Hotel refurbishers and home owners want a washbasin tap that pours a wide, calm sheet of water and looks mirror-bright from every side. The product is a single-lever waterfall basin mixer for one hole in the basin's deck. One wet hand must set both flow and temperature, and the tap must shut off fully wherever the lever is swung. It will live with hard water, splashes and bathroom cleaners. People will lean a hand on it. When the valve wears, a plumber must be able to replace it from above, leaving the tap on the basin.

It is a middle-priced product: cost matters, but the finish sells it. The maker is a tap manufacturer with hand assembly at benches and no press above 125 tonnes.

| Target or limit | Value |
|---|---|
| Yearly volume | 60,000 |
| Deck hole; deck thickness | 32 to 35 mm; up to 35 mm |
| Footprint on the deck | within 60 x 60 mm |
| Room behind the hole's axis, lever in any position | 40 mm |
| Height above the deck, lever fully lifted | at most 240 mm |
| Outlet above the deck | at least 110 mm |
| Outlet's reach from the hole's axis | at least 110 mm |
| Width of the water at the outlet | at least 45 mm |
| Flow at 4 bar | 5 to 7 L/min |
| Supply | up to 10 bar and 70 °C |
| Supply valves | G3/8, up to 350 mm below the deck's top |
| Swing from cold to hot | at least 90° |
| Force at the lever's tip in use | at most 15 N |
| Hand load at the lever's tip, against its stops, and downwards at the outlet | 100 N |
| Mass with supply connections | at most 1.5 kg |

The designer's answer:

## What the brief fixes

Three loads size the tap:

- **Hand on the outlet:** 100 N at about 127 mm reach gives 12.7 N m at the column.
- **Hand on the lever:** with a 91 mm reach, 100 N gives 9.1 N m, in lift or swing.
- **Supply:** 10 bar up to the valve. Beyond it the water is open to the air, so the spout sees only back pressure unless its slot is blocked.

The 60 mm footprint and 1.5 kg limit pull against a wide spout and a solid feel.

## Four choices that shape the tap

| Question | Chosen | Alternative | Why it loses |
|---|---|---|---|
| Column | Stainless tube, 45 mm square, 1.2 mm wall, about 242 g | Cast brass, 3 mm wall | About 625 g; the tap would weigh near 1.80 kg |
| Section | Square, with waterways in the corners | Round | The same waterways need 56 mm outside, and a 3 mm plinth margin makes 62 mm |
| Spout | Closed flat tube, 55 x 6.7 mm, 2.6 mm wall | Open trough of the same depth and wall | 100 N at the lip gives about 160 MPa, near the 210 MPa at which 304 yields; the tube sees 26 MPa |
| Water's route | Hoses in a dry column | Column filled with water | About 0.2 litres stand stale, and every foot joint must seal |

The tube's stress is taken at the front edge of the valve body's flange: 100 N x 102 mm x 3.35 mm / 1310 mm⁴ = 26 MPa.

## A valve that fits the column

Two lapped ceramic discs do the sealing. A ball on sprung rubber seats would also mix with one lever, but its seats wear. The cartridge is 35 mm in diameter. Its cup, with 2 mm walls, is 39 mm across and fits the column's 42.6 mm inside.

The lever rocks a stem on a 4 mm pin. A toe 12 mm below the pin pushes the moving disc: 2 x 12 x sin 11.5° = 4.8 mm over 23° of lift. Swinging turns the stem, its holder and the disc together, until lugs meet ribs at 50° each way.

A port seal, squeezed from 5 to 4 mm, loads the discs. I estimate 100 N of drag at the toe, so the tip needs 100 x 12 / 91 = 13 N.

## Getting mixed water past the cup

Water leaves the cartridge through a flow regulator, runs forward through a 5 mm drilling between the inlets, and enters a covered gallery. Two 5 mm risers take it up the column's front corners into the spout. These passages hold about 3 mL.

One stainless casting combines cup, risers, hose ports and flange. Milling it from 49 mm square bar, 65 mm long, would start with 1.2 kg of steel.

The spout bends 45° at 70 mm radius, which stretches its outer skin by 3.35 / 70 = 4.8%. The slot is 49.8 x 1.5 mm.

## Holding on through a 32 mm hole

Two hoses fill the front of the hole, so two M6 studs stand behind them. At 2.5 N m each pulls about 2500 / (0.2 x 6) = 2.1 kN. The lip load tries to tip the tap about the plinth's front edge. That asks 100 x 101 / 35 = 290 N of the pair. A push on the lifted lever at its swing stop asks more: 77 N of it acts rearwards, 214 mm up, so 77 x 214 / 16 = 1,030 N of their 4.2 kN.

A horseshoe plate slips round the hoses from the side. With a 35 mm deck, the 18 mm long nuts still engage over 16 mm of thread.

## Pieces, materials and processes

| Pieces | Material and process | What it asks of the shape |
|---|---|---|
| Column | 304 tube, sawn | One section, square ends |
| Spout | 304 flat tube, bent over a filler strip, milled | Wide bend, openings clear of it |
| Spout cap, gallery cover | 304 strip, blanked | One thickness |
| Column floor | 304 plate, blanked, drilled, tapped | Webs the punches can bear |
| Valve body | 304, investment cast and machined | Stock on machined faces |
| Plinth, collar, lever | Zinc, die cast, chromed | Draft, cored thick places |
| Stem | Zinc, die cast, nickel plated | Parting in its middle plane, reamed pin seat |
| Cartridge housing | PBT-GF30, moulded | Slides for its windows |
| Bottom plate, pivot holder | PPS-GF40, moulded | No press fits in a brittle plastic |
| Disc carrier | Acetal, moulded | Draft, even walls |
| Port seal | EPDM, moulded | One joined piece |
| Flat seals, horseshoe washer | EPDM sheet, die cut | Webs of 3 mm or more |
| Cartridge nut | Brass, turned and milled | Chamfered thread |
| Horseshoe plate | S355, blanked, zinc plated | Holes clear of edges |
| Indicator plug | TPE, moulded | A barb soft enough to strip from the mould |

The floor is the heaviest blank. Outline and slot measure about 238 mm, so 238 x 6 x 500 MPa = 715 kN, or 73 tonnes.

Discs, regulator, hoses with O-rings, pin, grub screw, studs and long nuts are bought. Lapping ceramic is a specialist's work.

## From welded head to finished tap

1. Weld gallery cover and spout to the valve body, and the cap to the spout. Then bore and thread the cup, since the spout's welds would distort it, and test for leaks.
2. Weld the floor into the column and the head on top. Polish and chrome the body as one.
3. Build the cartridge: holder into housing, stem, pin, carrier, discs, then the bottom plate with its seal. The pin is pressed into the stem and runs free in the holder.
4. Drop in regulator and cartridge, and tighten the nut to 9 N m. Add collar, lever, grub screw and plug.
5. Fit foot seal, plinth, base seal and hoses, and test with air.
6. On site, add the studs, feed the hose nuts through the hole one at a time, and clamp from below.

## Checked against the brief

| Target | Verdict |
|---|---|
| 60,000 a year, middle price | Processes suit the volume; not costed |
| Press limit | Met, about 73 tonnes |
| Hole and deck | Met: 31.2 mm across the legs for a 32 mm hole, a 47 mm seal over a 35 mm one, and studs that reach through 35 mm |
| Footprint | Met, 51 x 51 mm |
| Room behind | Met, about 34 mm with the lever lifted and swung |
| Height | Met, 214 mm |
| Outlet height | Met, about 124 mm at its lower edge |
| Reach | Met, 124 mm at its nearer edge |
| Water width | Met at the slot, about 50 mm; whether the sheet is calm and keeps its width is to be tested |
| Flow | To be tested; the regulator is rated 5.7 L/min |
| 10 bar, 70 °C | To be tested, also with the slot blocked, where I estimate that the spout holds only 8.8 bar at 70 °C, a miss until its wall is thicker; hoses are rated 15 bar |
| Supply valves | Met, G3/8 ends reach about 390 mm down |
| Swing | Met, 100° |
| Tip force | To be tested; estimate 13 N |
| 100 N hand loads | To be tested |
| Mass | Met as drawn, about 1.42 kg, to be weighed |
| Full shut-off | To be tested |
| Mirror finish, hard water, splashes and cleaners | To be tested on the chromed surfaces, and for scale in the 1.5 mm slot |
| Valve replaced from above | Met: with lever, collar and nut off, the 34.8 mm cartridge lifts out of its 35 mm bore |

The weak spots that stay open:

- **Lip load:** the toe of the column's weld may see about 140 MPa at 100 N. It has 210 / 140 = 1.5 times in hand before 304 yields and must prove it under the hand load. The spout alone, cut open for the valve body, has a plastic modulus of 151 mm³ there, so it may yield right through near 210 x 151 / 102 = 310 N. With a 1.5 mm wall that would come near 120 N, too little in reserve where people lean. The tap bears a hand, not a person's weight.
- **Lever stops:** the holder's plastic ears have little in reserve above the hand load. Their stress in hot water must be worked out, and the ears thickened to suit.
- **Disc overlap:** shut, the moving disc laps the ports by 1.0 mm. With all play adverse I estimate 0.44 to 0.66 mm, under the 0.8 mm I wanted, though the ports stay covered. The moving disc's pocket must be made narrower, and its front edge set back, to win that back.
- **Foot seal:** with both studs at the rear, its front may be squeezed only about 2%, which may let splashes into the deck's hole. It needs a softer rubber, or the column a fixing nearer the front.
- **Blocked outlet:** a palm or scale can close the spout's slot with 10 bar behind it, and with a 1.5 mm wall the flat tube would bulge from roughly 3.5 bar. It needs at least 1.5 x √(10 / 3.5) = 2.5 mm, so the wall is 2.6 mm, which should hold 3.5 x (2.6 / 1.5)² = 10.5 bar. With the 1.5 mm gap, that makes the tube 1.5 + 2 x 2.6 = 6.7 mm deep. That is for cold steel: at 70 °C 304 yields near 175 MPa, which leaves 10.5 x 175 / 210 = 8.8 bar, too little. The wall must grow to at least 2.6 x √(10 / 8.8) = 2.8 mm, and before release the spout must stand 10 bar at 70 °C with the slot closed.
- **Service:** the regulator lies under the cartridge, and strainers in the hose nuts must keep grit from it. A trade 35 mm cartridge fits the cup, but its ports must be checked.

design.py (build123d, millimetres) builds the pieces and their assembly, and ends with product, the parts list, where each made piece names the folder of its shop programs. Its other words: bodies: what moves as one, the first standing still; joins: how the copies of a body hold; joints: a tree, each at 0 in the pose drawn; holds_by: the pair that keeps a setting, or hand, or load; stops: copies that meet at the end of a range; loops: pins that close a linkage; order: each copy with the way it comes from, and how far; show: about six seconds of the product at work; stands: false if it is held, hung or bolted down; mounted: what a wall, door or bench holds; along: threaded on before the wire is fixed; yearly: how many are made in a year; spec: the ratings, loads, sizes and flows of such a product.

FILE: design.py
"""Single-lever waterfall basin mixer. Heights are from the deck's top; the spout points to -x, hot is +y."""
from math import atan, cos, degrees, radians, sin, sqrt, tan

from build123d import *


# Column and plinth
COLUMN, COLUMN_R, COLUMN_TOP = 45, 1.5, 149.8
COLUMN_WALL = 1.2
PLINTH, PLINTH_H, PLINTH_R, EDGE_R = 51, 4.5, 1, 0.6
RECESS_Z, FOOT_PLAY, PLINTH_HOLE, NOTCH_W = 3, 0.4, 33, 3  # the column stands in a recess that drains at the rear
SPIGOT_D, SPIGOT_H, SPIGOT_W, SPIGOT_T = 31.2, 4, 5, 1.8  # four legs centre the plinth in the deck's hole
FLOOR_T, FLOOR_R, FLOOR_PLAY, FLOOR_SLOT = 6, 1, 0.4, 13.8
FOOT_SEAL_BORE, FOOT_SEAL_T, FOOT_SQUEEZE = 34, 1, 0.2  # free height

# Spout: a flat tube, bent about its middle plane
SPOUT_W, SPOUT_T, SPOUT_R, SPOUT_REAR, END_R = 55, 6.7, 2.8, 29.5, 1.4
BEND_X, BEND_R, BEND_ANGLE, LIP = -71, 70, 45, 9
SPOUT_WALL, CAP_T = 2.6, 2  # the wall bears a hand on the lip, and 10 bar with the slot blocked
SPOUT_TOP = COLUMN_TOP + SPOUT_T
COLUMN_IN = COLUMN - 2 * COLUMN_WALL
FOOT_Z = RECESS_Z + FOOT_SEAL_T - FOOT_SQUEEZE

# Lever, from its pivot with the water shut
PIVOT_Z, POSE = 163, 20
LIFT, SWING = 23, 50
HUB_X, HUB_L, HUB_W, HUB_Z, HUB_TOP, HEEL_R = -1, 40, 42, 2, 24.5, 25
BLADE_T, ARCH_X, ARCH_R, TIP_X, TIP_T, ROOT_R = 3, -43, 155, -91, 1.8, 1.2
PLUG_Z, PLUG_D, PLUG_H = 13, 9, 1.2
HUB_WALL, HUB_ROOF, BOSS, BOSS_Z, RIB_T, RIB_Z = 1.6, 3, 13.5, 8, 3, 17.5
PAD_W, SCREW_PAD, PLUG_PAD = 8.5, 11.5, 3.5
GRUB_D, GRUB_L, PLUG_HOLE, PLUG_TIGHT, PLUG_BORE, PLUG_GRIP, PLUG_BARB = 5, 6, 6, 0.3, 3.5, 4.1, 7
DRAFT, ZINC_OUT, ZINC_IN = 0.6, 1, 1.5

# Collar and cartridge nut
COLLAR_D, COLLAR_BAND, COLLAR_H, COLLAR_TOP_D = 40, 2, 13, 32
COLLAR_WALL, COLLAR_HOLE, COLLAR_THREAD, COLLAR_BORE = 1.6, 27, 4.2, 5.5
NUT_D, NUT_PITCH, NUT_THREAD, NUT_CHAMFER, NUT_H, NUT_AF, NUT_CORNERS, NUT_BORE = 36, 1, 9, 0.7, 14, 27, 30, 24.4  # M36 x 1

# Valve body, from the seat's face: a cup for a flat-base 35 mm cartridge, 26 to 28 high to its shoulder
INLET_X, INLET_Y, INLET_D, OUTLET_X, OUTLET_D = -4.5, 7, 6, 5, 8
LUG_X, LUG_Y, LUG_D, LUG_H, LUG_HOLE, LUG_DEPTH = 8, 10, 4.3, 3, 4.5, 3.5
CUP_D, CUP_BORE, CUP_FLOOR, CUP_THREAD, LUG_BOSS = 39, 35, 3, 7, 8
RIM_D, CUP_SPIGOT, WELD_PLAY = 40, 38.5, 0.1  # the collar covers the weld round the spigot
FLANGE, FLANGE_R, PILOT_H, PILOT_R, PILOT_PLAY = 49, 4, 2, 2, 0.6  # the flange stands on the column's end
VALVE_BOTTOM, PORT_BOSS, OUTLET_BOSS, GALLERY_BOTTOM, CAST_R = -33, 15.6, 12, -15, 1.5
DRAIN_D, DRAIN_DEPTH, CROSS_D, CROSS_Z, REGULATOR_H, REGULATOR_BORE = 6, 12, 5, -8.5, 5, 4
RISER_X, RISER_Y, RISER_BOSS = -15.5, 16.8, 8  # mixed water rises in the column's front corners
GALLERY_L, GALLERY_DEPTH, COVER_T, COVER_LAP = 35, 6, 1, 1.5  # the gallery feeds both risers
PORT_D, PORT_PITCH, PORT_THREAD, PORT_CORE = 10, 1, 19.5, 21.2  # M10 x 1 hose ports
PORT_BORE, PORT_DEPTH, PORT_MOUTH = 10.8, 7.5, 11.6  # seats for the O-rings, with a 30 degree lead-in

# Cartridge, from the seat's face
PLAY = 0.2  # between moulded pieces
HOUSING_D, HOUSING_WALL, SHOULDER, NECK_D, NECK_TOP = 34.8, 1.3, 27, 24, 36
TONGUE_W, SLIT_W, SLIT_H, BARB_W, BARB_Z, BARB = 7.4, 1.2, 16, 4, 1.4, 0.4
PLATE_T, KEY_W, POST_Y, POST_H = 3.4, 4, 13.6, 3
SEAL_H, SEAL_WALL, SEAL_WEB, BEAD, BEAD_Z, BEAD_H = 5, 1.8, 3, 0.7, 2.3, 1.6  # free height; the bead keeps the seal in the plate
FIXED_D, FIXED_Z, FIXED_T, ARC_R, ARC_W, ARC_FROM, ARC_TO, ARC_DEPTH = 30, 4, 5.5, 6.7, 2.6, 7, 75, 4
DISC_D, DISC_T, POCKET_W, POCKET_H, LAP, PORT_R = 26, 8, 9, 4.5, 1.4, 0.6
DOG_Y, DOG_D, DOG_H = 9, 3.4, 2
CARRIER_D, CARRIER_T, TOWER_L, TOWER_H, FORK_W, RAIL_L, RAIL_W, RAIL_H = 24, 2.5, 10.4, 8.5, 6.4, 20, 1.8, 2
HOLDER_D, HOLDER_UP, THRUST_D, THRUST_T, STOP_R, STOP_ANGLE, RIB_ANGLE = 21, 5.5, 25, 2.5, 15.6, 32, 15
GUIDE_L, GUIDE_W, GUIDE_R, GUIDE_TOP, THROAT = 15.6, 12.2, 2.7, 35.5, 11.2
PIVOT, PIN_D, PIN_L, PIN_HOLE, PIN_SEAT = 38.5, 4, 22, 4.1, 3.98  # the pin runs in the holder and is tight in the stem's reamed seat, m6 in P7
STEM, STEM_TOP, STEM_PLAY, STEM_BOSS = 9, 21.5, 0.1, 8  # 9 mm square stem for 10 N m
STEM_BORE, STEM_BORE_X, STEM_BORE_L = 3.6, 1, 16  # off centre, to leave a thick wall under the grub screw
NOTCH_X, NOTCH_H, WING_X, WING_T, ARM, TOE_D, LEG_T, LEG_NECK = 4.2, 5.6, 9.5, 4.5, 12, 5, 5, 3.8  # the toe bears on the flats of the fork, clear of its corners

# Mounting for a hole of 32 to 35 in a deck up to 35 thick; the clamp is placed for a deck of 20
DECK, RUBBER_T, BASE_SEAL_D, BASE_SEAL_BORE, BASE_RECESS = 20, 2, 47, 37, 1.6
STUD_X, STUD_Y, STUD_D, STUD_L, STUD_END, STUD_COLLAR, STUD_HOLE = 9.5, 7, 6, 63, 7, 8, 6.6
SHOE_D, SHOE_T, SHOE_GAP, SHOE_THROAT, SHOE_END, SHOE_R = 52, 4, 28, 2.2, -14, 3
LONG_NUT_AF, LONG_NUT_L = 10, 18  # DIN 6334 M6
HOSE_L, HOSE_D, HOSE_BORE, HOSE_R, HOSE_SPLAY, HOSE_END, FERRULE_D, FERRULE_L = 500, 11.5, 4, 60, 15, 30, 13, 18
TAIL_L, TAIL_D, TAIL_SHOULDER, TAIL_AF, TAIL_HEX = 105, 8, 13, 11, 5  # a rigid tail brings the tip's hexagon out under the plinth
TIP_LAND, TIP_D, TIP_L, RING_D, RING_CORD, GROOVE_D, GROOVE_W, RING_AT = 7, 10.6, 18, 8, 1.5, 8.4, 2, (2.2, 5)  # M10 x 1 x 18 tip
UNION_AF, UNION_L, UNION_D, UNION_PITCH, UNION_DEPTH = 19, 13, 16.66, 1.337, 9  # G3/8 supply nut

SEAT_Z = PIVOT_Z - PIVOT
CUP_TOP = SPOUT_TOP - SEAT_Z
FLANGE_Z = COLUMN_TOP - SEAT_Z
GALLERY_X = RISER_X - RISER_BOSS / 2
SKIN_HOLE = CUP_SPIGOT + WELD_PLAY
HOUSING_BORE = HOUSING_D - 2 * HOUSING_WALL
DISC_Z = FIXED_Z + FIXED_T
CARRIER_Z = DISC_Z + DISC_T
HOLDER_Z = CARRIER_Z + CARRIER_T
THRUST_Z = HOLDER_Z + RAIL_H
CEILING = THRUST_Z + THRUST_T
STROKE = 2 * ARM * sin(radians(LIFT / 2))
INLETS = [(INLET_X, INLET_Y), (INLET_X, -INLET_Y)]
LUGS = [(LUG_X, LUG_Y), (LUG_X, -LUG_Y)]
RISERS = [(RISER_X, RISER_Y), (RISER_X, -RISER_Y)]
DOGS = [(0, DOG_Y), (0, -DOG_Y)]
STUDS = [(STUD_X, STUD_Y), (STUD_X, -STUD_Y)]
HOSE_DROP = HOSE_L - TIP_L - HOSE_R * radians(HOSE_SPLAY) - HOSE_END - UNION_L
SPLAY = Vector(0, sin(radians(HOSE_SPLAY)), -cos(radians(HOSE_SPLAY)))
UNION = Plane(Vector(0, HOSE_R * (1 + SPLAY.Z), -HOSE_DROP - HOSE_R * SPLAY.Y) + HOSE_END * SPLAY, x_dir=(-1, 0, 0), z_dir=SPLAY)
UP = (Align.CENTER, Align.CENTER, Align.MIN)
DOWN = (Align.CENTER, Align.CENTER, Align.MAX)
CUT = Mode.SUBTRACT


def level(z):
    return Plane.XY.offset(z)


def lean(height, angle):
    """How far a drafted wall moves over its height."""
    return height * tan(radians(angle))


def stem_half(z):
    """Half the stem's tapered square, z above the pivot."""
    return STEM / 2 + lean(STEM_TOP - z, ZINC_IN)


def hub_front(z):
    """The x of the lever hub's front face, z above the pivot."""
    return HUB_X - HUB_L / 2 + lean(HUB_TOP - z, ZINC_OUT)


def arch(x, under=0):
    """The height of the blade's top at x, or of a face that far under it."""
    return HUB_TOP - ARCH_R + sqrt((ARCH_R - under) ** 2 - (x - ARCH_X) ** 2)


def sector(inner, outer, start, angle):
    with BuildSketch() as ring:
        with BuildLine():
            a = CenterArc((0, 0), inner, start, angle)
            b = CenterArc((0, 0), outer, start, angle)
            Line(a @ 0, b @ 0)
            Line(a @ 1, b @ 1)
        make_face()
    return ring.sketch


def make_column():
    with BuildPart() as column:
        with BuildSketch():
            RectangleRounded(COLUMN, COLUMN, COLUMN_R)
            RectangleRounded(COLUMN_IN, COLUMN_IN, COLUMN_R - COLUMN_WALL, mode=CUT)
        extrude(amount=COLUMN_TOP - FOOT_Z)
    return column.part


def make_spout():
    """Origin: the underside, on the column's axis."""
    with BuildPart() as spout:
        with BuildLine(Plane.XZ):
            Line((SPOUT_REAR, SPOUT_T / 2), (BEND_X, SPOUT_T / 2))
            bend = CenterArc((BEND_X, SPOUT_T / 2 - BEND_R), BEND_R, 90, BEND_ANGLE)
            PolarLine(bend @ 1, LIP, 180 + BEND_ANGLE)
        with BuildSketch(Plane.YZ.offset(SPOUT_REAR)), Locations((0, SPOUT_T / 2)):
            RectangleRounded(SPOUT_W, SPOUT_T, SPOUT_R)
            RectangleRounded(SPOUT_W - 2 * SPOUT_WALL, SPOUT_T - 2 * SPOUT_WALL, SPOUT_R - SPOUT_WALL, mode=CUT)
        sweep()
        fillet(spout.faces().filter_by(GeomType.PLANE).sort_by(Axis.X)[0].outer_wire().edges(), END_R)
        with BuildSketch():  # the valve body's flange fills this window in the lower skin
            RectangleRounded(FLANGE + WELD_PLAY, FLANGE + WELD_PLAY, FLANGE_R + WELD_PLAY / 2)
        extrude(amount=SPOUT_T / 2, mode=CUT)
        Cylinder(SKIN_HOLE / 2, SPOUT_T, align=UP, mode=CUT)
    return spout.part


def make_spout_cap():
    with BuildPart() as cap:
        with BuildSketch():
            RectangleRounded(SPOUT_T, SPOUT_W, SPOUT_R)
        extrude(amount=CAP_T)
        fillet(cap.edges().group_by(Axis.Z)[-1], END_R)
    return cap.part


def make_valve_blank(stock=0):
    """The valve body before drilling; stock is left on the faces that are machined."""
    with BuildPart() as blank:
        with BuildSketch(level(FLANGE_Z)):
            RectangleRounded(FLANGE + 2 * stock, FLANGE + 2 * stock, FLANGE_R + stock)
        extrude(amount=SPOUT_WALL)
        with BuildSketch(level(FLANGE_Z)):  # pilot in the column
            RectangleRounded(COLUMN_IN - PILOT_PLAY, COLUMN_IN - PILOT_PLAY, PILOT_R)
        extrude(amount=-PILOT_H)
        with BuildSketch(level(FLANGE_Z)):
            Circle(RIM_D / 2)
        extrude(amount=SPOUT_T + stock)
        with BuildSketch(level(FLANGE_Z)) as cup:  # cup and risers
            with Locations(*RISERS):
                RectangleRounded(RISER_BOSS, RISER_BOSS, CAST_R)
            Circle(CUP_D / 2)
            fillet([v for v in cup.vertices() if v.center().length < CUP_D / 2 + 0.01 and abs(v.Y) > 1], CAST_R)  # where they meet
        extrude(amount=-FLANGE_Z - CUP_FLOOR)
        with BuildSketch(level(-CUP_FLOOR)), Locations(*LUGS):
            Circle(LUG_BOSS / 2)
        extrude(amount=-CUP_FLOOR)
        with BuildSketch(level(-CUP_FLOOR)):  # round the outlet and the gallery
            with Locations((RISER_X, 0)):
                RectangleRounded(RISER_BOSS, 2 * RISER_Y + RISER_BOSS, CAST_R)
            SlotCenterPoint((0, 0), (OUTLET_X, 0), OUTLET_BOSS)
            with Locations((RISER_X / 2, 0)):
                Rectangle(-RISER_X, 2 * INLET_Y + OUTLET_BOSS)
        extrude(amount=GALLERY_BOTTOM + CUP_FLOOR)
        with BuildSketch(level(-CUP_FLOOR)), Locations((INLET_X, 0)):  # round the hose ports
            SlotCenterToCenter(2 * INLET_Y, PORT_BOSS, rotation=90)
        extrude(amount=VALVE_BOTTOM - stock + CUP_FLOOR)
        with BuildSketch(Plane.YZ.offset(GALLERY_X)), Locations((0, CROSS_Z)):  # gallery
            SlotOverall(GALLERY_L, CROSS_D)
        extrude(amount=GALLERY_DEPTH, mode=CUT)
        fillet(blank.edges(Select.LAST).group_by(Axis.X)[-1], CAST_R)
        with BuildSketch(level(stock)):
            Circle(CUP_BORE / 2 - stock)
        extrude(amount=CUP_TOP, mode=CUT)
        fillet(blank.edges(Select.LAST).sort_by(Axis.Z)[0], 0.2 + stock)
    return blank.part


def make_valve_body():
    """Origin: the middle of the seat's face."""
    with BuildPart() as body:
        add(make_valve_blank())
        with BuildSketch(level(CUP_TOP)):  # the spout's upper skin lies on this shoulder
            Circle(RIM_D)
            Circle(CUP_SPIGOT / 2, mode=CUT)
        extrude(amount=-SPOUT_WALL, mode=CUT)
        with Locations((0, 0, CUP_TOP)):
            Cylinder(NUT_D / 2, CUP_THREAD, align=DOWN, mode=CUT)
        with Locations(level(VALVE_BOTTOM)), Locations(*INLETS):
            Cylinder(INLET_D / 2, -VALVE_BOTTOM, align=UP, mode=CUT)
            Cylinder(PORT_BORE / 2, PORT_DEPTH, align=UP, mode=CUT)
            Cylinder((PORT_D - PORT_PITCH) / 2, PORT_CORE, align=UP, mode=CUT)
            Cylinder(PORT_D / 2, PORT_THREAD, align=UP, mode=CUT)
            Cone(PORT_MOUTH / 2, PORT_MOUTH / 2 - lean(1, 30), 1, align=UP, mode=CUT)
        with Locations(*LUGS):
            Cylinder(LUG_HOLE / 2, LUG_DEPTH, align=DOWN, mode=CUT)
        with Locations((OUTLET_X, 0)):
            Cylinder(OUTLET_D / 2, REGULATOR_H, align=DOWN, mode=CUT)
            Cylinder(DRAIN_D / 2, DRAIN_DEPTH, align=DOWN, mode=CUT)
        with BuildSketch(Plane.YZ.offset(OUTLET_X)), Locations((0, CROSS_Z)):  # between the inlets, out to the gallery
            Circle(CROSS_D / 2)
        extrude(amount=GALLERY_X - OUTLET_X, mode=CUT)
        with Locations(level(CROSS_Z)), Locations(*RISERS):
            Cylinder(CROSS_D / 2, CUP_TOP - CROSS_Z, align=UP, mode=CUT)
    return body.part


def make_gallery_cover():
    with BuildPart() as cover:
        with BuildSketch():
            SlotOverall(GALLERY_L + 2 * COVER_LAP, CROSS_D + 2 * COVER_LAP, rotation=90)
        extrude(amount=COVER_T)
    return cover.part


def make_column_floor():
    with BuildPart() as floor:
        with BuildSketch():
            RectangleRounded(COLUMN_IN - FLOOR_PLAY, COLUMN_IN - FLOOR_PLAY, FLOOR_R)
            with Locations((INLET_X, 0)):
                SlotCenterToCenter(2 * INLET_Y, FLOOR_SLOT, rotation=90, mode=CUT)
        extrude(amount=FLOOR_T)
        with Locations(*STUDS):
            Hole(STUD_D / 2)
    return floor.part


def make_plinth():
    with BuildPart() as plinth:
        with BuildSketch():
            RectangleRounded(PLINTH, PLINTH, PLINTH_R)
        extrude(amount=PLINTH_H, taper=ZINC_IN)
        fillet(plinth.edges().group_by(Axis.Z)[-1], EDGE_R)
        with BuildSketch(level(RECESS_Z)):
            RectangleRounded(COLUMN + FOOT_PLAY, COLUMN + FOOT_PLAY, COLUMN_R)
        extrude(amount=PLINTH_H - RECESS_Z, taper=-3 * ZINC_IN, mode=CUT)
        with Locations((PLINTH / 2, 0, RECESS_Z)):  # drain
            Box(PLINTH - COLUMN, NOTCH_W, PLINTH_H, align=UP, mode=CUT)
        for diameter, depth in ((BASE_SEAL_D + 0.8, BASE_RECESS), (PLINTH_HOLE, RECESS_Z)):
            with BuildSketch():
                Circle(diameter / 2)
            extrude(amount=depth, taper=3 * ZINC_IN, mode=CUT)
        with BuildSketch(level(RECESS_Z)), PolarLocations(SPIGOT_D / 2, 4):  # tabs for the legs
            RectangleRounded(2 * SPIGOT_T + 1, SPIGOT_W + 1, EDGE_R)
        extrude(amount=BASE_RECESS - RECESS_Z)
        with BuildSketch(level(BASE_RECESS)), PolarLocations((SPIGOT_D - SPIGOT_T) / 2, 4):
            RectangleRounded(SPIGOT_T, SPIGOT_W, EDGE_R)
        extrude(amount=-BASE_RECESS - SPIGOT_H, taper=2 * ZINC_IN)
    return plinth.part


def make_lever_casting():
    """Origin: the pivot. The heel is cut back by the angle of lift."""
    rear = HUB_X - hub_front(HUB_Z + lean(HUB_L / 2, LIFT))
    chin = arch(TIP_X) - TIP_T
    chin_x = ARCH_X - sqrt((ARCH_R - BLADE_T) ** 2 - (chin - HUB_TOP + ARCH_R) ** 2)
    root, heel = (hub_front(HUB_TOP - BLADE_T), HUB_TOP - BLADE_T), (HUB_X, HUB_Z)
    corners = [(hub_front(HUB_Z), HUB_Z), (HUB_X + rear, HUB_Z + lean(rear, LIFT)), (HUB_X + HUB_L / 2, HUB_TOP), (TIP_X, arch(TIP_X)), (TIP_X + lean(TIP_T, 5), chin)]
    with BuildPart() as lever:
        with BuildSketch(Plane.XZ) as side:
            with BuildLine():
                Polyline((ARCH_X, root[1]), root, corners[0], heel, corners[1], corners[2], (ARCH_X, HUB_TOP))
                RadiusArc((ARCH_X, HUB_TOP), corners[3], -ARCH_R)
                Polyline(corners[3], corners[4], (chin_x, chin))
                RadiusArc((chin_x, chin), (ARCH_X, root[1]), ARCH_R - BLADE_T)
            make_face()
            for points, radius in ((corners, EDGE_R + 0.1), ([root], ROOT_R), ([heel], HEEL_R), ([(chin_x, chin)], HEEL_R / 2)):
                fillet([side.vertices().sort_by_distance(p)[0] for p in points], radius)
        extrude(amount=HUB_W, both=True)
        with BuildSketch(Plane.YZ), Locations((0, HUB_TOP + 1)):
            Trapezoid(HUB_W, HUB_TOP + 1, 90 - ZINC_OUT, rotation=180, align=(Align.CENTER, Align.MIN))
        extrude(amount=-2 * TIP_X, both=True, mode=Mode.INTERSECT)
        flanks = lever.faces().sort_by(Axis.Y)
        fillet(flanks[0].edges() + flanks[-1].edges(), EDGE_R)
        roof = HUB_TOP - HUB_ROOF
        with BuildSketch(), Locations((HUB_X, 0)):
            RectangleRounded(2 * (HUB_X - hub_front(0) - HUB_WALL), HUB_W - 2 * lean(HUB_TOP, ZINC_OUT) - 2 * HUB_WALL, 2)
        extrude(amount=roof, taper=ZINC_IN, mode=CUT)
        with BuildSketch(level(BOSS_Z)):  # socket boss with the grub screw's pad
            RectangleRounded(BOSS, BOSS, 2)
            with Locations((-SCREW_PAD / 2, 0)):
                RectangleRounded(SCREW_PAD, PAD_W, 1)
        extrude(amount=roof - BOSS_Z, taper=-ZINC_IN)
        fillet(lever.faces().filter_by(Plane.XY).filter_by_position(Axis.Z, roof - 0.1, roof + 0.1).edges(), 0.8)
        with BuildSketch(level(BOSS_Z)), Locations((hub_front(BOSS_Z) + PLUG_PAD / 2 + 0.4, 0)):  # the plug's pad
            RectangleRounded(PLUG_PAD - 1, PAD_W + 1, 1)
        extrude(amount=roof - BOSS_Z, taper=-ZINC_IN)
        for x, length, angle in ((HUB_X, HUB_L, 0), (0, HUB_W, 90)):
            with BuildSketch(level(RIB_Z)), Locations((x, 0)):
                Rectangle(length - 2 * HUB_WALL, RIB_T, rotation=angle)
            extrude(amount=roof - RIB_Z, taper=-2 * ZINC_IN)
        with BuildSketch(level(BOSS_Z)):
            RectangleRounded(2 * stem_half(BOSS_Z) + STEM_PLAY, 2 * stem_half(BOSS_Z) + STEM_PLAY, 0.8)
        extrude(amount=STEM_TOP - BOSS_Z, taper=ZINC_IN, mode=CUT)
    return lever.part


def make_lever():
    with BuildPart() as lever:
        add(make_lever_casting())
        for diameter, end in ((PLUG_HOLE, -SCREW_PAD - 1), (GRUB_D, 0)):
            with BuildSketch(Plane.YZ.offset(end)), Locations((0, PLUG_Z)):
                Circle(diameter / 2)
            extrude(amount=-HUB_L, mode=CUT)
    return lever.part

def make_plug():
    """Origin: under the head. The soft shank is squeezed in the lever's hole, and its barb spreads behind the pad."""
    shank = (PLUG_HOLE + PLUG_TIGHT) / 2
    with BuildPart() as plug:
        with BuildSketch(Plane.XZ):
            with BuildLine():
                Polyline((0, 0), (PLUG_BORE / 2 - 0.1, 0), (PLUG_BORE / 2, -PLUG_GRIP - 1.5), (shank - 0.5, -PLUG_GRIP - 1.5), (PLUG_BARB / 2, -PLUG_GRIP - 0.2),
                         (shank, -PLUG_GRIP + 0.2), (shank, 0), (PLUG_D / 2, 0), (PLUG_D / 2 - 0.1, PLUG_H / 2))
                TangentArc((0, PLUG_H), (PLUG_D / 2 - 0.1, PLUG_H / 2), tangent=(1, 0))
                Line((0, PLUG_H), (0, 0))
            make_face()
        revolve(axis=Axis.Z)
    return plug.part

def make_collar():
    roof, bore = COLLAR_H - COLLAR_WALL, (NUT_D - NUT_PITCH) / 2
    with BuildPart() as collar:
        with BuildSketch(Plane.XZ) as section:
            Polygon((bore, 0), (COLLAR_D / 2, 0), (COLLAR_D / 2 - lean(COLLAR_BAND, ZINC_IN), COLLAR_BAND), (COLLAR_TOP_D / 2, COLLAR_H),
                    (COLLAR_HOLE / 2 - 0.15, COLLAR_H), (COLLAR_HOLE / 2, roof), (COLLAR_TOP_D / 2 - 1, roof), (bore, COLLAR_BORE), align=None)
            fillet(section.vertices().sort_by_distance((COLLAR_TOP_D / 2, COLLAR_H))[0], 1)
        revolve(axis=Axis.Z)
        Cylinder(NUT_D / 2, COLLAR_THREAD, align=UP, mode=CUT)
    return collar.part


def make_cartridge_nut():
    """Its thread runs on above the cup and takes the collar."""
    with BuildPart() as nut:
        Cylinder(NUT_D / 2, NUT_THREAD, align=UP)
        chamfer(nut.edges().filter_by(GeomType.CIRCLE), NUT_CHAMFER)
        with BuildSketch():
            RegularPolygon(NUT_AF / 2, 6, major_radius=False)
            Circle(NUT_CORNERS / 2, mode=Mode.INTERSECT)
        extrude(amount=NUT_H)
        Hole(NUT_BORE / 2)
    return nut.part


def housing_room():
    """The room in the housing under its ceiling."""
    with BuildPart() as room:
        with BuildSketch():
            Circle(HOUSING_BORE / 2)
        extrude(amount=CEILING, taper=DRAFT)
    return room.part


def make_housing():
    with BuildPart() as housing:
        for diameter, bottom, top in ((HOUSING_D, 0, SHOULDER), (NECK_D, SHOULDER, NECK_TOP)):
            with BuildSketch(level(bottom)):
                Circle(diameter / 2)
            extrude(amount=top - bottom, taper=DRAFT)
        add(housing_room(), mode=CUT)
        with BuildSketch(level(CEILING)):  # bearing for the pivot holder
            Circle((HOLDER_D + PLAY) / 2)
        extrude(amount=NECK_TOP - CEILING, taper=DRAFT, mode=CUT)
        with BuildSketch(level(CEILING)), PolarLocations(0, 2):  # ribs that end the swing
            for start in (SWING + STOP_ANGLE / 2, -SWING - STOP_ANGLE / 2 - RIB_ANGLE):
                add(sector(THRUST_D / 2 + PLAY, HOUSING_BORE / 2 + 0.5, start, RIB_ANGLE))
        extrude(amount=PLAY - THRUST_T)
        with BuildSketch(Plane.XZ):  # two tongues with windows for the bottom plate's barbs
            with GridLocations(TONGUE_W + SLIT_W, 0, 2, 1):
                SlotCenterToCenter(2 * SLIT_H, SLIT_W, rotation=90)
            with Locations((0, BARB_Z)):
                Rectangle(BARB_W + 2 * PLAY, PLATE_T - BARB_Z + 0.5, align=UP[1:])
        extrude(amount=HOUSING_D, both=True, mode=CUT)
        with PolarLocations(HOUSING_D / 2, 2):  # notches for the bottom plate's keys
            Box(KEY_W, KEY_W + PLAY, PLATE_T + PLAY, align=UP, mode=CUT)
    return housing.part


def seal_outline(wider=0):
    """Three rings, joined by webs from the inlets to the outlet."""
    with BuildSketch() as outline:
        with Locations(*INLETS):
            Circle(INLET_D / 2 + SEAL_WALL + wider)
        with Locations((OUTLET_X, 0)):
            Circle(OUTLET_D / 2 + SEAL_WALL + wider)
        for inlet in INLETS:
            SlotArc(Edge.make_line(inlet, (OUTLET_X, 0)), SEAL_WEB + 6 * wider)
    return outline.sketch


def make_port_seal():
    with BuildPart() as seal:
        extrude(seal_outline(), SEAL_H)
        with BuildSketch(level(BEAD_Z)):
            add(seal_outline(BEAD))
        extrude(amount=BEAD_H)
        with Locations(*INLETS):
            Hole(INLET_D / 2)
        with Locations((OUTLET_X, 0)):  # this ring also keeps the regulator down
            Hole(OUTLET_D / 2 - 0.5)
    return seal.part


def make_bottom_plate():
    rim = (HOUSING_BORE - PLAY) / 2 - 0.05
    with BuildPart() as plate:
        with BuildSketch():
            Circle(rim)
            Rectangle(2 * (rim + HOUSING_WALL), KEY_W)
            add(seal_outline(PLAY), mode=CUT)
        extrude(amount=PLATE_T)
        with BuildSketch(level(BARB_Z)):  # ledge for the seal's bead
            add(seal_outline(BEAD + PLAY))
        extrude(amount=PLATE_T, mode=CUT)
        with BuildSketch(Plane.YZ):  # barbs, with a shallow lead-in
            Polygon((rim - 1, BARB_Z), (rim + PLAY + BARB, BARB_Z), (rim, PLATE_T), (rim - 1, PLATE_T), align=None)
            mirror(about=Plane.YZ)
        extrude(amount=BARB_W / 2, both=True)
        with BuildSketch(level(PLATE_T)), GridLocations(0, 2 * POST_Y + 1.8, 1, 2):  # keys for the fixed disc
            RectangleRounded(KEY_W, 1.8, 0.5)
        extrude(amount=POST_H, taper=DRAFT)
        with BuildSketch(), Locations(*LUGS):
            Circle(LUG_D / 2)
        extrude(amount=-LUG_H, taper=DRAFT)
        chamfer(plate.edges().group_by(Axis.Z)[0], EDGE_R)
    return plate.part


def make_fixed_disc():
    """Round inlets below open into arcs above; with the lever down, the moving disc laps the arcs by 1 or more at any swing."""
    with BuildPart() as disc:
        with BuildSketch():
            Circle(FIXED_D / 2)
            with Locations((OUTLET_X, 0)):
                Circle(OUTLET_D / 2, mode=CUT)
            with GridLocations(0, 2 * POST_Y + KEY_W, 1, 2):
                Rectangle(KEY_W + PLAY, KEY_W + PLAY, mode=CUT)
        extrude(amount=FIXED_T)
        with Locations(*INLETS):
            Cylinder(INLET_D / 2, FIXED_T - 1.5, align=UP, mode=CUT)
        with BuildSketch(level(FIXED_T)) as arcs:
            for start in (180 + ARC_FROM, 180 - ARC_TO):
                add(sector(ARC_R, ARC_R + ARC_W, start, ARC_TO - ARC_FROM))
            fillet(arcs.vertices(), PORT_R)
        extrude(amount=-ARC_DEPTH, mode=CUT)
    return disc.part


def make_moving_disc():
    """The pocket's front edge has the arcs' inner radius: it opens them along their length, so that the mix holds at any lift."""
    half = POCKET_W / 2
    corner = LAP - STROKE / 2 - sqrt(ARC_R ** 2 - half ** 2)
    with BuildPart() as disc:
        Cylinder(DISC_D / 2, DISC_T, align=UP)
        with BuildSketch() as pocket:
            with BuildLine():
                Line((corner, -half), (STROKE / 2, -half))
                RadiusArc((STROKE / 2, -half), (STROKE / 2, half), -half)
                Line((STROKE / 2, half), (corner, half))
                RadiusArc((corner, half), (corner, -half), -ARC_R)
            make_face()
            fillet(pocket.vertices().group_by(Axis.X)[0], PORT_R)
        extrude(amount=POCKET_H, mode=CUT)
        with Locations(level(DISC_T)), Locations(*DOGS):
            Hole((DOG_D + PLAY / 2) / 2, DOG_H + 0.5)
    return disc.part


def make_carrier():
    with BuildPart() as carrier:
        Cylinder(CARRIER_D / 2, CARRIER_T, align=UP)
        with BuildSketch(level(CARRIER_T)):  # the tower takes the stem's toe
            RectangleRounded(TOWER_L, GUIDE_W - 2 * PLAY, GUIDE_R - PLAY)
        extrude(amount=TOWER_H, taper=DRAFT)
        with BuildSketch(level(CARRIER_T)), GridLocations(0, GUIDE_W - PLAY - RAIL_W, 1, 2):  # rails between the holder's runners
            RectangleRounded(RAIL_L, RAIL_W, EDGE_R)
        extrude(amount=RAIL_H - PLAY)
        with BuildSketch(level(CARRIER_T)):
            RectangleRounded(TOE_D, FORK_W, 0.8)
        extrude(amount=TOWER_H, taper=-DRAFT, mode=CUT)
        with BuildSketch(), Locations(*DOGS):
            Circle(DOG_D / 2)
        extrude(amount=-DOG_H, taper=DRAFT)
    return carrier.part


def make_holder():
    top = PIVOT + HOLDER_UP
    with BuildPart() as holder:
        with BuildSketch(level(HOLDER_Z)):  # two runners bear on the carrier and guide it
            Circle(CARRIER_D / 2)
            Rectangle(CARRIER_D, GUIDE_W, mode=CUT)
        extrude(amount=RAIL_H)
        with BuildSketch(level(THRUST_Z)):  # thrust flange with two stop lugs
            Circle(THRUST_D / 2)
            with PolarLocations(0, 2):
                add(sector(HOLDER_D / 2, STOP_R, -STOP_ANGLE / 2, STOP_ANGLE))
        extrude(amount=THRUST_T)
        with BuildSketch(level(CEILING)):
            Circle(HOLDER_D / 2)
        extrude(amount=top - CEILING, taper=DRAFT)
        with BuildSketch(level(THRUST_Z)):  # room for the carrier's tower
            RectangleRounded(GUIDE_L, GUIDE_W, GUIDE_R)
        extrude(amount=GUIDE_TOP - THRUST_Z, taper=DRAFT, mode=CUT)
        with BuildSketch(level(GUIDE_TOP)):
            RectangleRounded(THROAT, THROAT, 1.4)
        extrude(amount=top - GUIDE_TOP, taper=-DRAFT, mode=CUT)
        with BuildSketch(level(PIVOT)):  # the stem's wings land on this slot's floor
            Rectangle(2 * HOLDER_D, THROAT + PLAY)
        extrude(amount=HOLDER_UP, taper=-DRAFT, mode=CUT)
        fillet(holder.edges().filter_by_position(Axis.Z, PIVOT, PIVOT).filter_by(Axis.X).filter_by(lambda edge: edge.length > THROAT), 0.5)
        with Locations(Location((0, 0, PIVOT), (0, LIFT, 0))), Locations((0, 0, BOSS_Z - 1.5)):  # room for the lifted lever's boss
            Box(2 * HOLDER_D, 2 * HOLDER_D, HOLDER_D, align=UP, mode=CUT)
        with Locations(Plane.XZ), Locations((0, PIVOT)):
            Hole(PIN_HOLE / 2)
    return holder.part


def make_stem_casting():
    """Origin: the pivot, with the water shut. The front wing then lies on the holder; the rear wing does at full lift."""
    hip = stem_half(0)
    with BuildPart() as stem:
        with BuildSketch(Plane.XZ):
            Trapezoid(2 * hip, STEM_TOP, 90 - ZINC_IN, align=UP[1:])
            Circle(hip - 0.1)
            with Locations((-NOTCH_X - 1, PLUG_Z)):  # seat for the grub screw
                Rectangle(2, NOTCH_H, mode=CUT)
        extrude(amount=hip + 0.2, both=True, taper=DRAFT)
        for angle, side in ((0, Align.MAX), (LIFT, Align.MIN)):  # wings
            with BuildSketch(Plane.XZ):
                RectangleRounded(WING_X, WING_T, 0.6, rotation=angle, align=(side, Align.MIN))
            extrude(amount=hip + 0.2, both=True, taper=DRAFT)
        with BuildSketch(Plane.YZ), Locations((0, -hip)):
            Trapezoid(2 * stem_half(-hip), STEM_TOP + hip, 90 - ZINC_IN, align=UP[1:])
        extrude(amount=2 * WING_X, both=True, mode=Mode.INTERSECT)
        with BuildSketch(Plane.XZ):  # the square's corners clear the socket's
            Polygon(*[(sqrt(2) * stem_half(z) - 0.4, z) for z in (STEM_TOP, BOSS_Z - 0.3)], (WING_X, BOSS_Z - 0.3), (WING_X, STEM_TOP), align=None)
        revolve(axis=Axis.Z, mode=CUT)
        with BuildSketch(Plane.XZ):
            Circle(STEM_BOSS / 2)
        extrude(amount=(THROAT - PLAY) / 2, both=True, taper=DRAFT)
        with BuildSketch(Plane.XZ):  # leg and toe
            Trapezoid(2 * hip, ARM - 2, 90 - degrees(atan((hip - LEG_NECK / 2) / (ARM - 2))), rotation=180 + LIFT / 2, align=UP[1:])
            with PolarLocations(ARM, 1, LIFT / 2 - 90):
                Circle(TOE_D / 2)
        extrude(amount=LEG_T / 2, both=True, taper=DRAFT)
        with BuildSketch(level(STEM_TOP)), Locations((STEM_BORE_X, 0)):  # cored from the top, so that the square stays a closed section
            Circle(STEM_BORE / 2)
        extrude(amount=-STEM_BORE_L, taper=ZINC_IN, mode=CUT)
    return stem.part


def make_stem():
    with BuildPart() as stem:
        add(make_stem_casting())
        with Locations(Plane.XZ):
            Hole(PIN_SEAT / 2)
    return stem.part


def make_base_seal():
    with BuildPart() as seal:
        Cylinder(BASE_SEAL_D / 2, RUBBER_T, align=UP)
        Hole(BASE_SEAL_BORE / 2)
    return seal.part


def make_foot_seal():
    """Fills the plinth's recess: it keeps water out of the deck's hole, and the stainless column off the zinc."""
    with BuildPart() as seal:
        with BuildSketch():
            RectangleRounded(COLUMN, COLUMN, COLUMN_R)
        extrude(amount=FOOT_SEAL_T)
        Hole(FOOT_SEAL_BORE / 2)
    return seal.part


def horseshoe(thickness):
    """Open toward the hoses."""
    with BuildPart() as shoe:
        with BuildSketch() as outline:
            Circle(SHOE_D / 2)
            with Locations((SHOE_THROAT - SHOE_D / 2, 0)):
                RectangleRounded(SHOE_D, SHOE_GAP, 2 * SHOE_R, mode=CUT)
            split(bisect_by=Plane.YZ.offset(SHOE_END))
            fillet(outline.vertices().group_by(Axis.X)[0], SHOE_R)
        extrude(amount=thickness)
        with Locations(*STUDS):
            Hole(STUD_HOLE / 2)
    return shoe.part


def make_horseshoe_washer():
    return horseshoe(RUBBER_T)


def make_horseshoe_plate():
    return horseshoe(SHOE_T)


def make_hose():
    """Origin: the shoulder of the M10 x 1 tip. The supply end is splayed toward +y."""
    with BuildPart() as hose:
        with BuildLine(Plane.YZ) as route:
            Line((0, TIP_L), (0, -HOSE_DROP))
            bend = CenterArc((HOSE_R, -HOSE_DROP), HOSE_R, 180, HOSE_SPLAY)
            PolarLine(bend @ 1, HOSE_END, HOSE_SPLAY - 90)
        path, end = route.wire(), UNION
        with BuildSketch(level(TIP_L)):
            Circle(HOSE_D / 2)
        sweep(path=path)
        split(bisect_by=level(-TAIL_L), keep=Keep.BOTTOM)
        with Locations((0, 0, -TAIL_L)):
            Cylinder(FERRULE_D / 2, FERRULE_L, align=DOWN)
        with BuildSketch(level(-TAIL_L)):
            RegularPolygon(TAIL_AF / 2, 6, major_radius=False)
        extrude(amount=TAIL_HEX)
        Cylinder(TAIL_D / 2, TAIL_L, align=DOWN)
        Cylinder(TAIL_SHOULDER / 2, 2, align=DOWN)
        Cylinder(TIP_D / 2, TIP_LAND, align=UP)
        Cylinder(PORT_D / 2, TIP_L, align=UP)
        with BuildSketch(Plane.XZ), Locations(*[(GROOVE_D / 2 + 1, z) for z in RING_AT]):
            Rectangle(2, GROOVE_W)
        revolve(axis=Axis.Z, mode=CUT)
        with Locations(end):
            Cylinder(FERRULE_D / 2, FERRULE_L, align=DOWN)
        with BuildSketch(end):
            RegularPolygon(UNION_AF / 2, 6, major_radius=False)
        extrude(amount=UNION_L)
        with BuildSketch(level(TIP_L)):
            Circle(HOSE_BORE / 2)
        sweep(path=path, mode=CUT)
        with Locations(end.offset(UNION_L)):
            Hole(HOSE_BORE / 2, UNION_L)
            Hole(UNION_D / 2, UNION_DEPTH)
    return hose.part


def make_hose_ring():
    with BuildPart() as ring:
        Torus((RING_D + RING_CORD) / 2, RING_CORD / 2)
    return ring.part


def make_regulator():
    """The water presses it onto the shoulder of its pocket."""
    with BuildPart() as regulator:
        Cylinder((OUTLET_D - PLAY / 2) / 2, REGULATOR_H - 0.5, align=UP)
        Hole(REGULATOR_BORE / 2)
    return regulator.part


def make_pivot_pin():
    with BuildPart() as pin:
        Cylinder(PIN_D / 2, PIN_L, align=UP)
        chamfer(pin.edges().filter_by(GeomType.CIRCLE), 0.4)
    return pin.part


def make_grub_screw():
    with BuildPart() as screw:
        Cylinder(GRUB_D / 2, GRUB_L, align=DOWN)
        chamfer(screw.edges().sort_by(Axis.Z)[0], 0.6)
        with BuildSketch():
            RegularPolygon(GRUB_D / 4, 6, major_radius=False)
        extrude(amount=-GRUB_D / 2, mode=CUT)
    return screw.part


def make_stud():
    """Origin: the collar's face, which is drawn tight against the column's floor."""
    with BuildPart() as stud:
        with Locations((0, 0, STUD_END)):
            Cylinder(STUD_D / 2, STUD_END + STUD_L, align=DOWN)
        chamfer(stud.edges().filter_by(GeomType.CIRCLE), 0.6)
        Cylinder(STUD_COLLAR / 2, 2, align=DOWN)
        with Locations((0, 0, -STUD_L)):  # screwdriver slot
            Box(1, STUD_D, 1.6, align=UP, mode=CUT)
    return stud.part


def make_long_nut():
    with BuildPart() as nut:
        with BuildSketch():
            RegularPolygon(LONG_NUT_AF / 2, 6, major_radius=False)
        extrude(amount=LONG_NUT_L)
        Hole(STUD_D / 2)
    return nut.part


DISC_X = ARM * sin(radians(LIFT / 2 - POSE))
PORT_Z = SEAT_Z + VALVE_BOTTOM
SHOE_Z = -DECK - RUBBER_T - SHOE_T
DECK_Z = -PORT_Z - UNION.from_local_coords((0, -UNION_AF / 2, UNION_L)).Z  # the hoses end at z = 0
deck = Location((0, 0, DECK_Z))
seat = deck * Location((0, 0, SEAT_Z))
lifted = deck * Location((0, 0, PIVOT_Z), (0, POSE, 0))

if __name__ == "__main__":
    hose, ring, stud, long_nut = make_hose(), make_hose_ring(), make_stud(), make_long_nut()
    assembly = Compound(children=[
        deck * Location((0, 0, FOOT_Z)) * make_column(),  # Column-1
        deck * Location((0, 0, COLUMN_TOP)) * make_spout(),  # Spout-1
        deck * Location((SPOUT_REAR, 0, COLUMN_TOP + SPOUT_T / 2), (0, 90, 0)) * make_spout_cap(),  # Spout cap-1
        seat * make_valve_body(),  # Valve body-1
        seat * Location((GALLERY_X, 0, CROSS_Z), (0, -90, 0)) * make_gallery_cover(),  # Gallery cover-1
        deck * Location((0, 0, FOOT_Z)) * make_column_floor(),  # Column floor-1
        deck * make_plinth(),  # Plinth-1
        seat * Location((OUTLET_X, 0, -REGULATOR_H)) * make_regulator(),  # Flow regulator-1
        seat * make_housing(),  # Cartridge housing-1
        seat * make_bottom_plate(),  # Bottom plate-1
        seat * Location((0, 0, (FIXED_Z - SEAL_H) / 2)) * make_port_seal(),  # Port seal-1
        seat * Location((0, 0, FIXED_Z)) * make_fixed_disc(),  # Fixed disc-1
        seat * Location((DISC_X, 0, DISC_Z)) * make_moving_disc(),  # Moving disc-1
        seat * Location((DISC_X, 0, CARRIER_Z)) * make_carrier(),  # Disc carrier-1
        seat * make_holder(),  # Pivot holder-1
        deck * Location((0, PIN_L / 2, PIVOT_Z), (90, 0, 0)) * make_pivot_pin(),  # Pivot pin-1
        lifted * make_stem(),  # Stem-1
        seat * Location((0, 0, SHOULDER)) * make_cartridge_nut(),  # Cartridge nut-1
        deck * Location((0, 0, SPOUT_TOP)) * make_collar(),  # Collar-1
        lifted * make_lever(),  # Lever-1
        lifted * Location((-NOTCH_X - GRUB_L, 0, PLUG_Z), (0, -90, 0)) * make_grub_screw(),  # Grub screw-1
        lifted * Location((hub_front(PLUG_Z + PLUG_D / 2), 0, PLUG_Z), (0, -90, 0)) * make_plug(),  # Indicator plug-1
        *[deck * Location((x, y, PORT_Z), (0, 0, 0 if y > 0 else 180)) * hose for x, y in INLETS],  # Hose
        *[deck * Location((x, y, PORT_Z + z)) * ring for x, y in INLETS for z in RING_AT],  # Hose O-ring
        *[deck * Location((x, y, FOOT_Z)) * stud for x, y in STUDS],  # Stud
        deck * Location((0, 0, RECESS_Z - FOOT_SQUEEZE / 2)) * make_foot_seal(),  # Foot seal-1
        deck * make_base_seal(),  # Base seal-1
        deck * Location((0, 0, SHOE_Z + SHOE_T)) * make_horseshoe_washer(),  # Horseshoe washer-1
        deck * Location((0, 0, SHOE_Z)) * make_horseshoe_plate(),  # Horseshoe plate-1
        *[deck * Location((x, y, SHOE_Z - LONG_NUT_L)) * long_nut for x, y in STUDS],  # Long nut
    ])


def made(folder, material, finish, **more):
    return {"folder": folder, "material": material, "finish": finish, **more}


def thread(male, d, pitch, start, end):
    return {"male": male, "d": d, "pitch": pitch, "from": start, "to": end}


def put(*copies, way=(0, 0, 1), travel=60):
    return {"put": list(copies), "from": way, "travel": travel}


STAINLESS = "stainless steel 304"
HAND = 110  # newtons; at the lever's tip, 10 N m
BELOW, FRONT = (0, 0, -1), (-cos(radians(POSE)), 0, sin(radians(POSE)))
ALONG_STEM = (sin(radians(POSE)), 0, cos(radians(POSE)))
PIVOT_AT = [0, 0, DECK_Z + PIVOT_Z]
SLOT_AT = [BEND_X - BEND_R * sin(radians(BEND_ANGLE)) - (LIP - 2) * cos(radians(BEND_ANGLE)), 0,
           DECK_Z + COLUMN_TOP + SPOUT_T / 2 - BEND_R * (1 - cos(radians(BEND_ANGLE))) - (LIP - 2) * sin(radians(BEND_ANGLE))]

product = {
    "name": "Single-lever waterfall basin mixer",
    "yearly": 60000,

    "pieces": {
        "Column": made("column", STAINLESS, "chrome"),
        "Spout": made("spout", STAINLESS, "chrome"),
        "Spout cap": made("spout_cap", STAINLESS, "chrome"),

        "Valve body": made("valve_body", STAINLESS, "chrome", inside="stainless steel", threads=[
            thread(False, NUT_D, NUT_PITCH, [0, 0, CUP_TOP], [0, 0, CUP_TOP - CUP_THREAD]),
            *[thread(False, PORT_D, PORT_PITCH, [x, y, VALVE_BOTTOM + PORT_DEPTH], [x, y, VALVE_BOTTOM + PORT_THREAD]) for x, y in INLETS]]),
        "Gallery cover": made("gallery_cover", STAINLESS, "stainless steel"),
        "Column floor": made("column_floor", STAINLESS, "stainless steel", threads=[thread(False, STUD_D, 1, [x, y, 0], [x, y, FLOOR_T]) for x, y in STUDS]),
        "Plinth": made("plinth", "zinc", "chrome"),
        "Cartridge housing": made("housing", "PBT-GF30", "blue plastic"),
        "Bottom plate": made("bottom_plate", "PPS-GF40", "dark grey plastic"),
        "Port seal": made("port_seal", "rubber EPDM", "black rubber"),
        "Disc carrier": made("carrier", "acetal (POM)", "white plastic"),
        "Pivot holder": made("holder", "PPS-GF40", "dark grey plastic"),
        "Stem": made("stem", "zinc", "nickel"),
        "Cartridge nut": made("cartridge_nut", "brass CW617N", "brass", threads=[thread(True, NUT_D, NUT_PITCH, [0, 0, 0], [0, 0, NUT_THREAD])]),
        "Collar": made("collar", "zinc", "chrome", threads=[thread(False, NUT_D, NUT_PITCH, [0, 0, 0], [0, 0, COLLAR_THREAD])]),
        "Lever": made("lever", "zinc", "chrome"),
        "Indicator plug": made("plug", "TPE", "#8c1c28 plastic"),
        "Foot seal": made("foot_seal", "rubber EPDM", "black rubber"),
        "Base seal": made("base_seal", "rubber EPDM", "black rubber"),
        "Horseshoe washer": made("horseshoe_washer", "rubber EPDM", "black rubber"),
        "Horseshoe plate": made("horseshoe_plate", "structural steel S355", "zinc steel"),
        "Fixed disc": {"bought": "lapped alumina valve disc 30 x 5.5, three ports", "material": "alumina ceramic", "finish": "white ceramic", "grams": 12},
        "Moving disc": {"bought": "lapped alumina valve disc 26 x 8, mixing pocket", "material": "alumina ceramic", "finish": "white ceramic", "grams": 14},
        "Flow regulator": {"bought": "flow regulator insert 8 mm, 5.7 L/min", "material": "acetal (POM)", "finish": "green plastic", "grams": 0.3},
        "Hose": {"bought": f"braided tap hose, long M10x1 tail to G3/8, {HOSE_L} mm, 15 bar, EPDM liner, with strainer washer", "material": STAINLESS, "finish": "stainless steel",
                 "grams": 95, "threads": [thread(True, PORT_D, PORT_PITCH, [0, 0, TIP_LAND], [0, 0, TIP_L]),
                                          thread(False, UNION_D, UNION_PITCH, UNION.offset(UNION_L).origin, UNION.offset(UNION_L - UNION_DEPTH).origin)]},
        "Hose O-ring": {"bought": f"ORING {RING_D}x{RING_CORD}", "material": "rubber EPDM"},  # these come fitted on the hose
        "Pivot pin": {"bought": f"hardened dowel pin ISO 8734 {PIN_D} m6 x {PIN_L}", "material": "stainless steel 420", "finish": "stainless steel", "grams": 2},
        "Grub screw": {"bought": f"ISO4026 M{GRUB_D}x{GRUB_L}", "material": STAINLESS, "finish": "stainless steel"},  # with a locking patch
        "Stud": {"bought": "tap fixing stud M6 x 70 with collar, slotted", "material": "brass", "finish": "brass", "grams": 14,
                 "threads": [thread(True, STUD_D, 1, [0, 0, 0], [0, 0, STUD_END]), thread(True, STUD_D, 1, [0, 0, -4], [0, 0, -STUD_L])]},
        "Long nut": {"bought": "long hexagon nut DIN 6334 M6 x 18", "material": "brass", "finish": "brass", "grams": 9,
                     "threads": [thread(False, STUD_D, 1, [0, 0, 0], [0, 0, LONG_NUT_L])]},
    },
    "bodies": {"body": ["Column-1"], "holder": ["Pivot holder-1"], "slider": ["Disc carrier-1", "Moving disc-1"],
               "lever": ["Stem-1", "Pivot pin-1", "Lever-1", "Grub screw-1", "Indicator plug-1"]},
    "joins": [
        ["Gallery cover-1", "Valve body-1", "weld"],  # all welds by laser; the body is then polished and plated as one
        ["Spout-1", "Valve body-1", "weld"],  # two seams: round the flange below and round the spigot above
        ["Spout cap-1", "Spout-1", "weld"],
        ["Valve body-1", "Column-1", "weld"],  # a dry fillet under the flange
        ["Column floor-1", "Column-1", "weld"],  # both stand flush on the jig's plate; filler wire bridges up to 0.6
        ["Foot seal-1", "Column floor-1", "glue"],  # both flat seals are self-adhesive, and stay centred until the studs squeeze them
        ["Base seal-1", "Plinth-1", "glue"],
        ["Pivot pin-1", "Stem-1", "press"],  # with a hollow anvil behind the holder's far ear
        ["Bottom plate-1", "Cartridge housing-1", "snap"],
        ["Indicator plug-1", "Lever-1", "snap"],
    ],
    "joints": [
        {"name": "swing", "type": "hinge", "on": "body", "moves": "holder", "at": PIVOT_AT, "axis": [0, 0, 1], "range": [-SWING, SWING],
         "holds_by": ["Pivot holder-1", "Cartridge housing-1"]},  # the port seal presses them together; the discs' friction adds to it
        {"name": "lift", "type": "hinge", "on": "holder", "moves": "lever", "at": PIVOT_AT, "axis": [0, 1, 0], "range": [-POSE, LIFT - POSE],
         "holds_by": ["Disc carrier-1", "Pivot holder-1"]},  # likewise, reaching the lever through the stem's toe
        {"name": "disc", "type": "slide", "on": "holder", "moves": "slider", "at": [DISC_X, 0, DECK_Z + SEAT_Z + HOLDER_Z], "axis": [1, 0, 0],
         "range": [-STROKE / 2 - DISC_X, STROKE / 2 - DISC_X]},
    ],
    "loops": [{"between": ["slider", "lever"], "type": "slot", "along": [0, 0, 1], "axis": [0, 1, 0],
               "at": [DISC_X, 0, DECK_Z + PIVOT_Z - ARM * cos(radians(LIFT / 2 - POSE))]}],
    "stops": [
        *[{"joint": "lift", "at": at, "between": ["Stem-1", "Pivot holder-1"]} for at in (-POSE, LIFT - POSE)],
        *[{"joint": "swing", "at": at, "between": ["Pivot holder-1", "Cartridge housing-1"]} for at in (-SWING, SWING)],
    ],
    "order": [
        # The head holds all the water: it is welded, bored, threaded and tested for leaks before it goes on the column.
        {"group": "head", "steps": [
            put("Valve body-1"), put("Gallery cover-1", way=(-1, 0, 0), travel=20), put("Spout-1"), put("Spout cap-1", way=(1, 0, 0))]},
        put("Column-1"), put("Column floor-1", way=BELOW), put("@head", travel=80),
        put("Flow regulator-1"),
        # Silicone grease for drinking water goes on the discs, the pin, the toe and both faces of the holder's flange.
        {"group": "base", "steps": [put("Bottom plate-1"), put("Port seal-1")]},
        {"group": "cartridge", "steps": [
            put("Cartridge housing-1"), put("Pivot holder-1", way=BELOW), put("Stem-1"), put("Pivot pin-1", way=(0, 1, 0)),
            put("Disc carrier-1", way=BELOW), put("Moving disc-1", way=BELOW), put("Fixed disc-1", way=BELOW), put("@base", way=BELOW)]},
        put("@cartridge"), put("Cartridge nut-1"), put("Collar-1"),  # the nut to 9 N m, the collar by hand
        put("Lever-1", way=ALONG_STEM), put("Grub screw-1", way=FRONT, travel=25), put("Indicator plug-1", way=FRONT, travel=15),
        put("Foot seal-1", way=BELOW), put("Plinth-1", way=BELOW), put("Base seal-1", way=BELOW),
        {"group": "hot hose", "steps": [put("Hose-1"), put("Hose O-ring-1"), put("Hose O-ring-2")]},
        {"group": "cold hose", "steps": [put("Hose-2"), put("Hose O-ring-3"), put("Hose O-ring-4")]},
        put("@hot hose", way=BELOW, travel=200), put("@cold hose", way=BELOW, travel=200),  # by their hexagons; the tap is then tested with air
        # The rest is fitted on site.
        put("Stud-1", "Stud-2", way=BELOW),
        # The tap now goes into the basin's hole. The long nuts, at 2.5 N m, clamp the deck, which is left out
        *[{"put": [shoe], "path": [[0, 0, -42], [60, 0, 0]]} for shoe in ("Horseshoe washer-1", "Horseshoe plate-1")],
        put("Long nut-1", "Long nut-2", way=BELOW, travel=36),
    ],
    "show": [{"move": {"lift": -POSE}, "seconds": 1}, {"move": {"lift": LIFT - POSE}, "seconds": 1}, {"move": {"swing": -SWING}, "seconds": 1},
             {"move": {"swing": SWING}, "seconds": 1.5}, {"move": {"swing": 0}, "seconds": 1}, {"move": {"lift": -POSE}, "seconds": 1}],
    "stands": False,
    "mounted": ["Base seal-1", "Horseshoe washer-1"],  # on the deck's two faces; the plinth's legs enter its hole
    "spec": {
        "grams": 1420,
        "mates": [["Hose-1", "G3/8"], ["Hose-2", "G3/8"]],
        "work": [{"drive": "lift", "by": "finger", "out": "disc", "travel": STROKE, "newtons": 100}],  # against the discs' friction at 10 bar
        "loads": [{"in": "Valve body-1", "bar": 10}, {"joint": "lift", "newtons": HAND}, {"joint": "swing", "newtons": HAND},  # the spout is open to the air; its wall is sized for a blocked slot
                  {"on": "Spout-1", "newtons": HAND, "way": BELOW, "at": SLOT_AT}],
        "flows": [{"of": "water", "bar": 10, "in": [INLET_X, side * (INLET_Y + UNION.origin.Y), DECK_Z + PORT_Z + UNION.origin.Z], "out": SLOT_AT, "bore": SPOUT_T - 2 * SPOUT_WALL,
                   "open": {"lift": LIFT - POSE}, "shut": {"lift": -POSE}} for side in (1, -1)],
    },
}
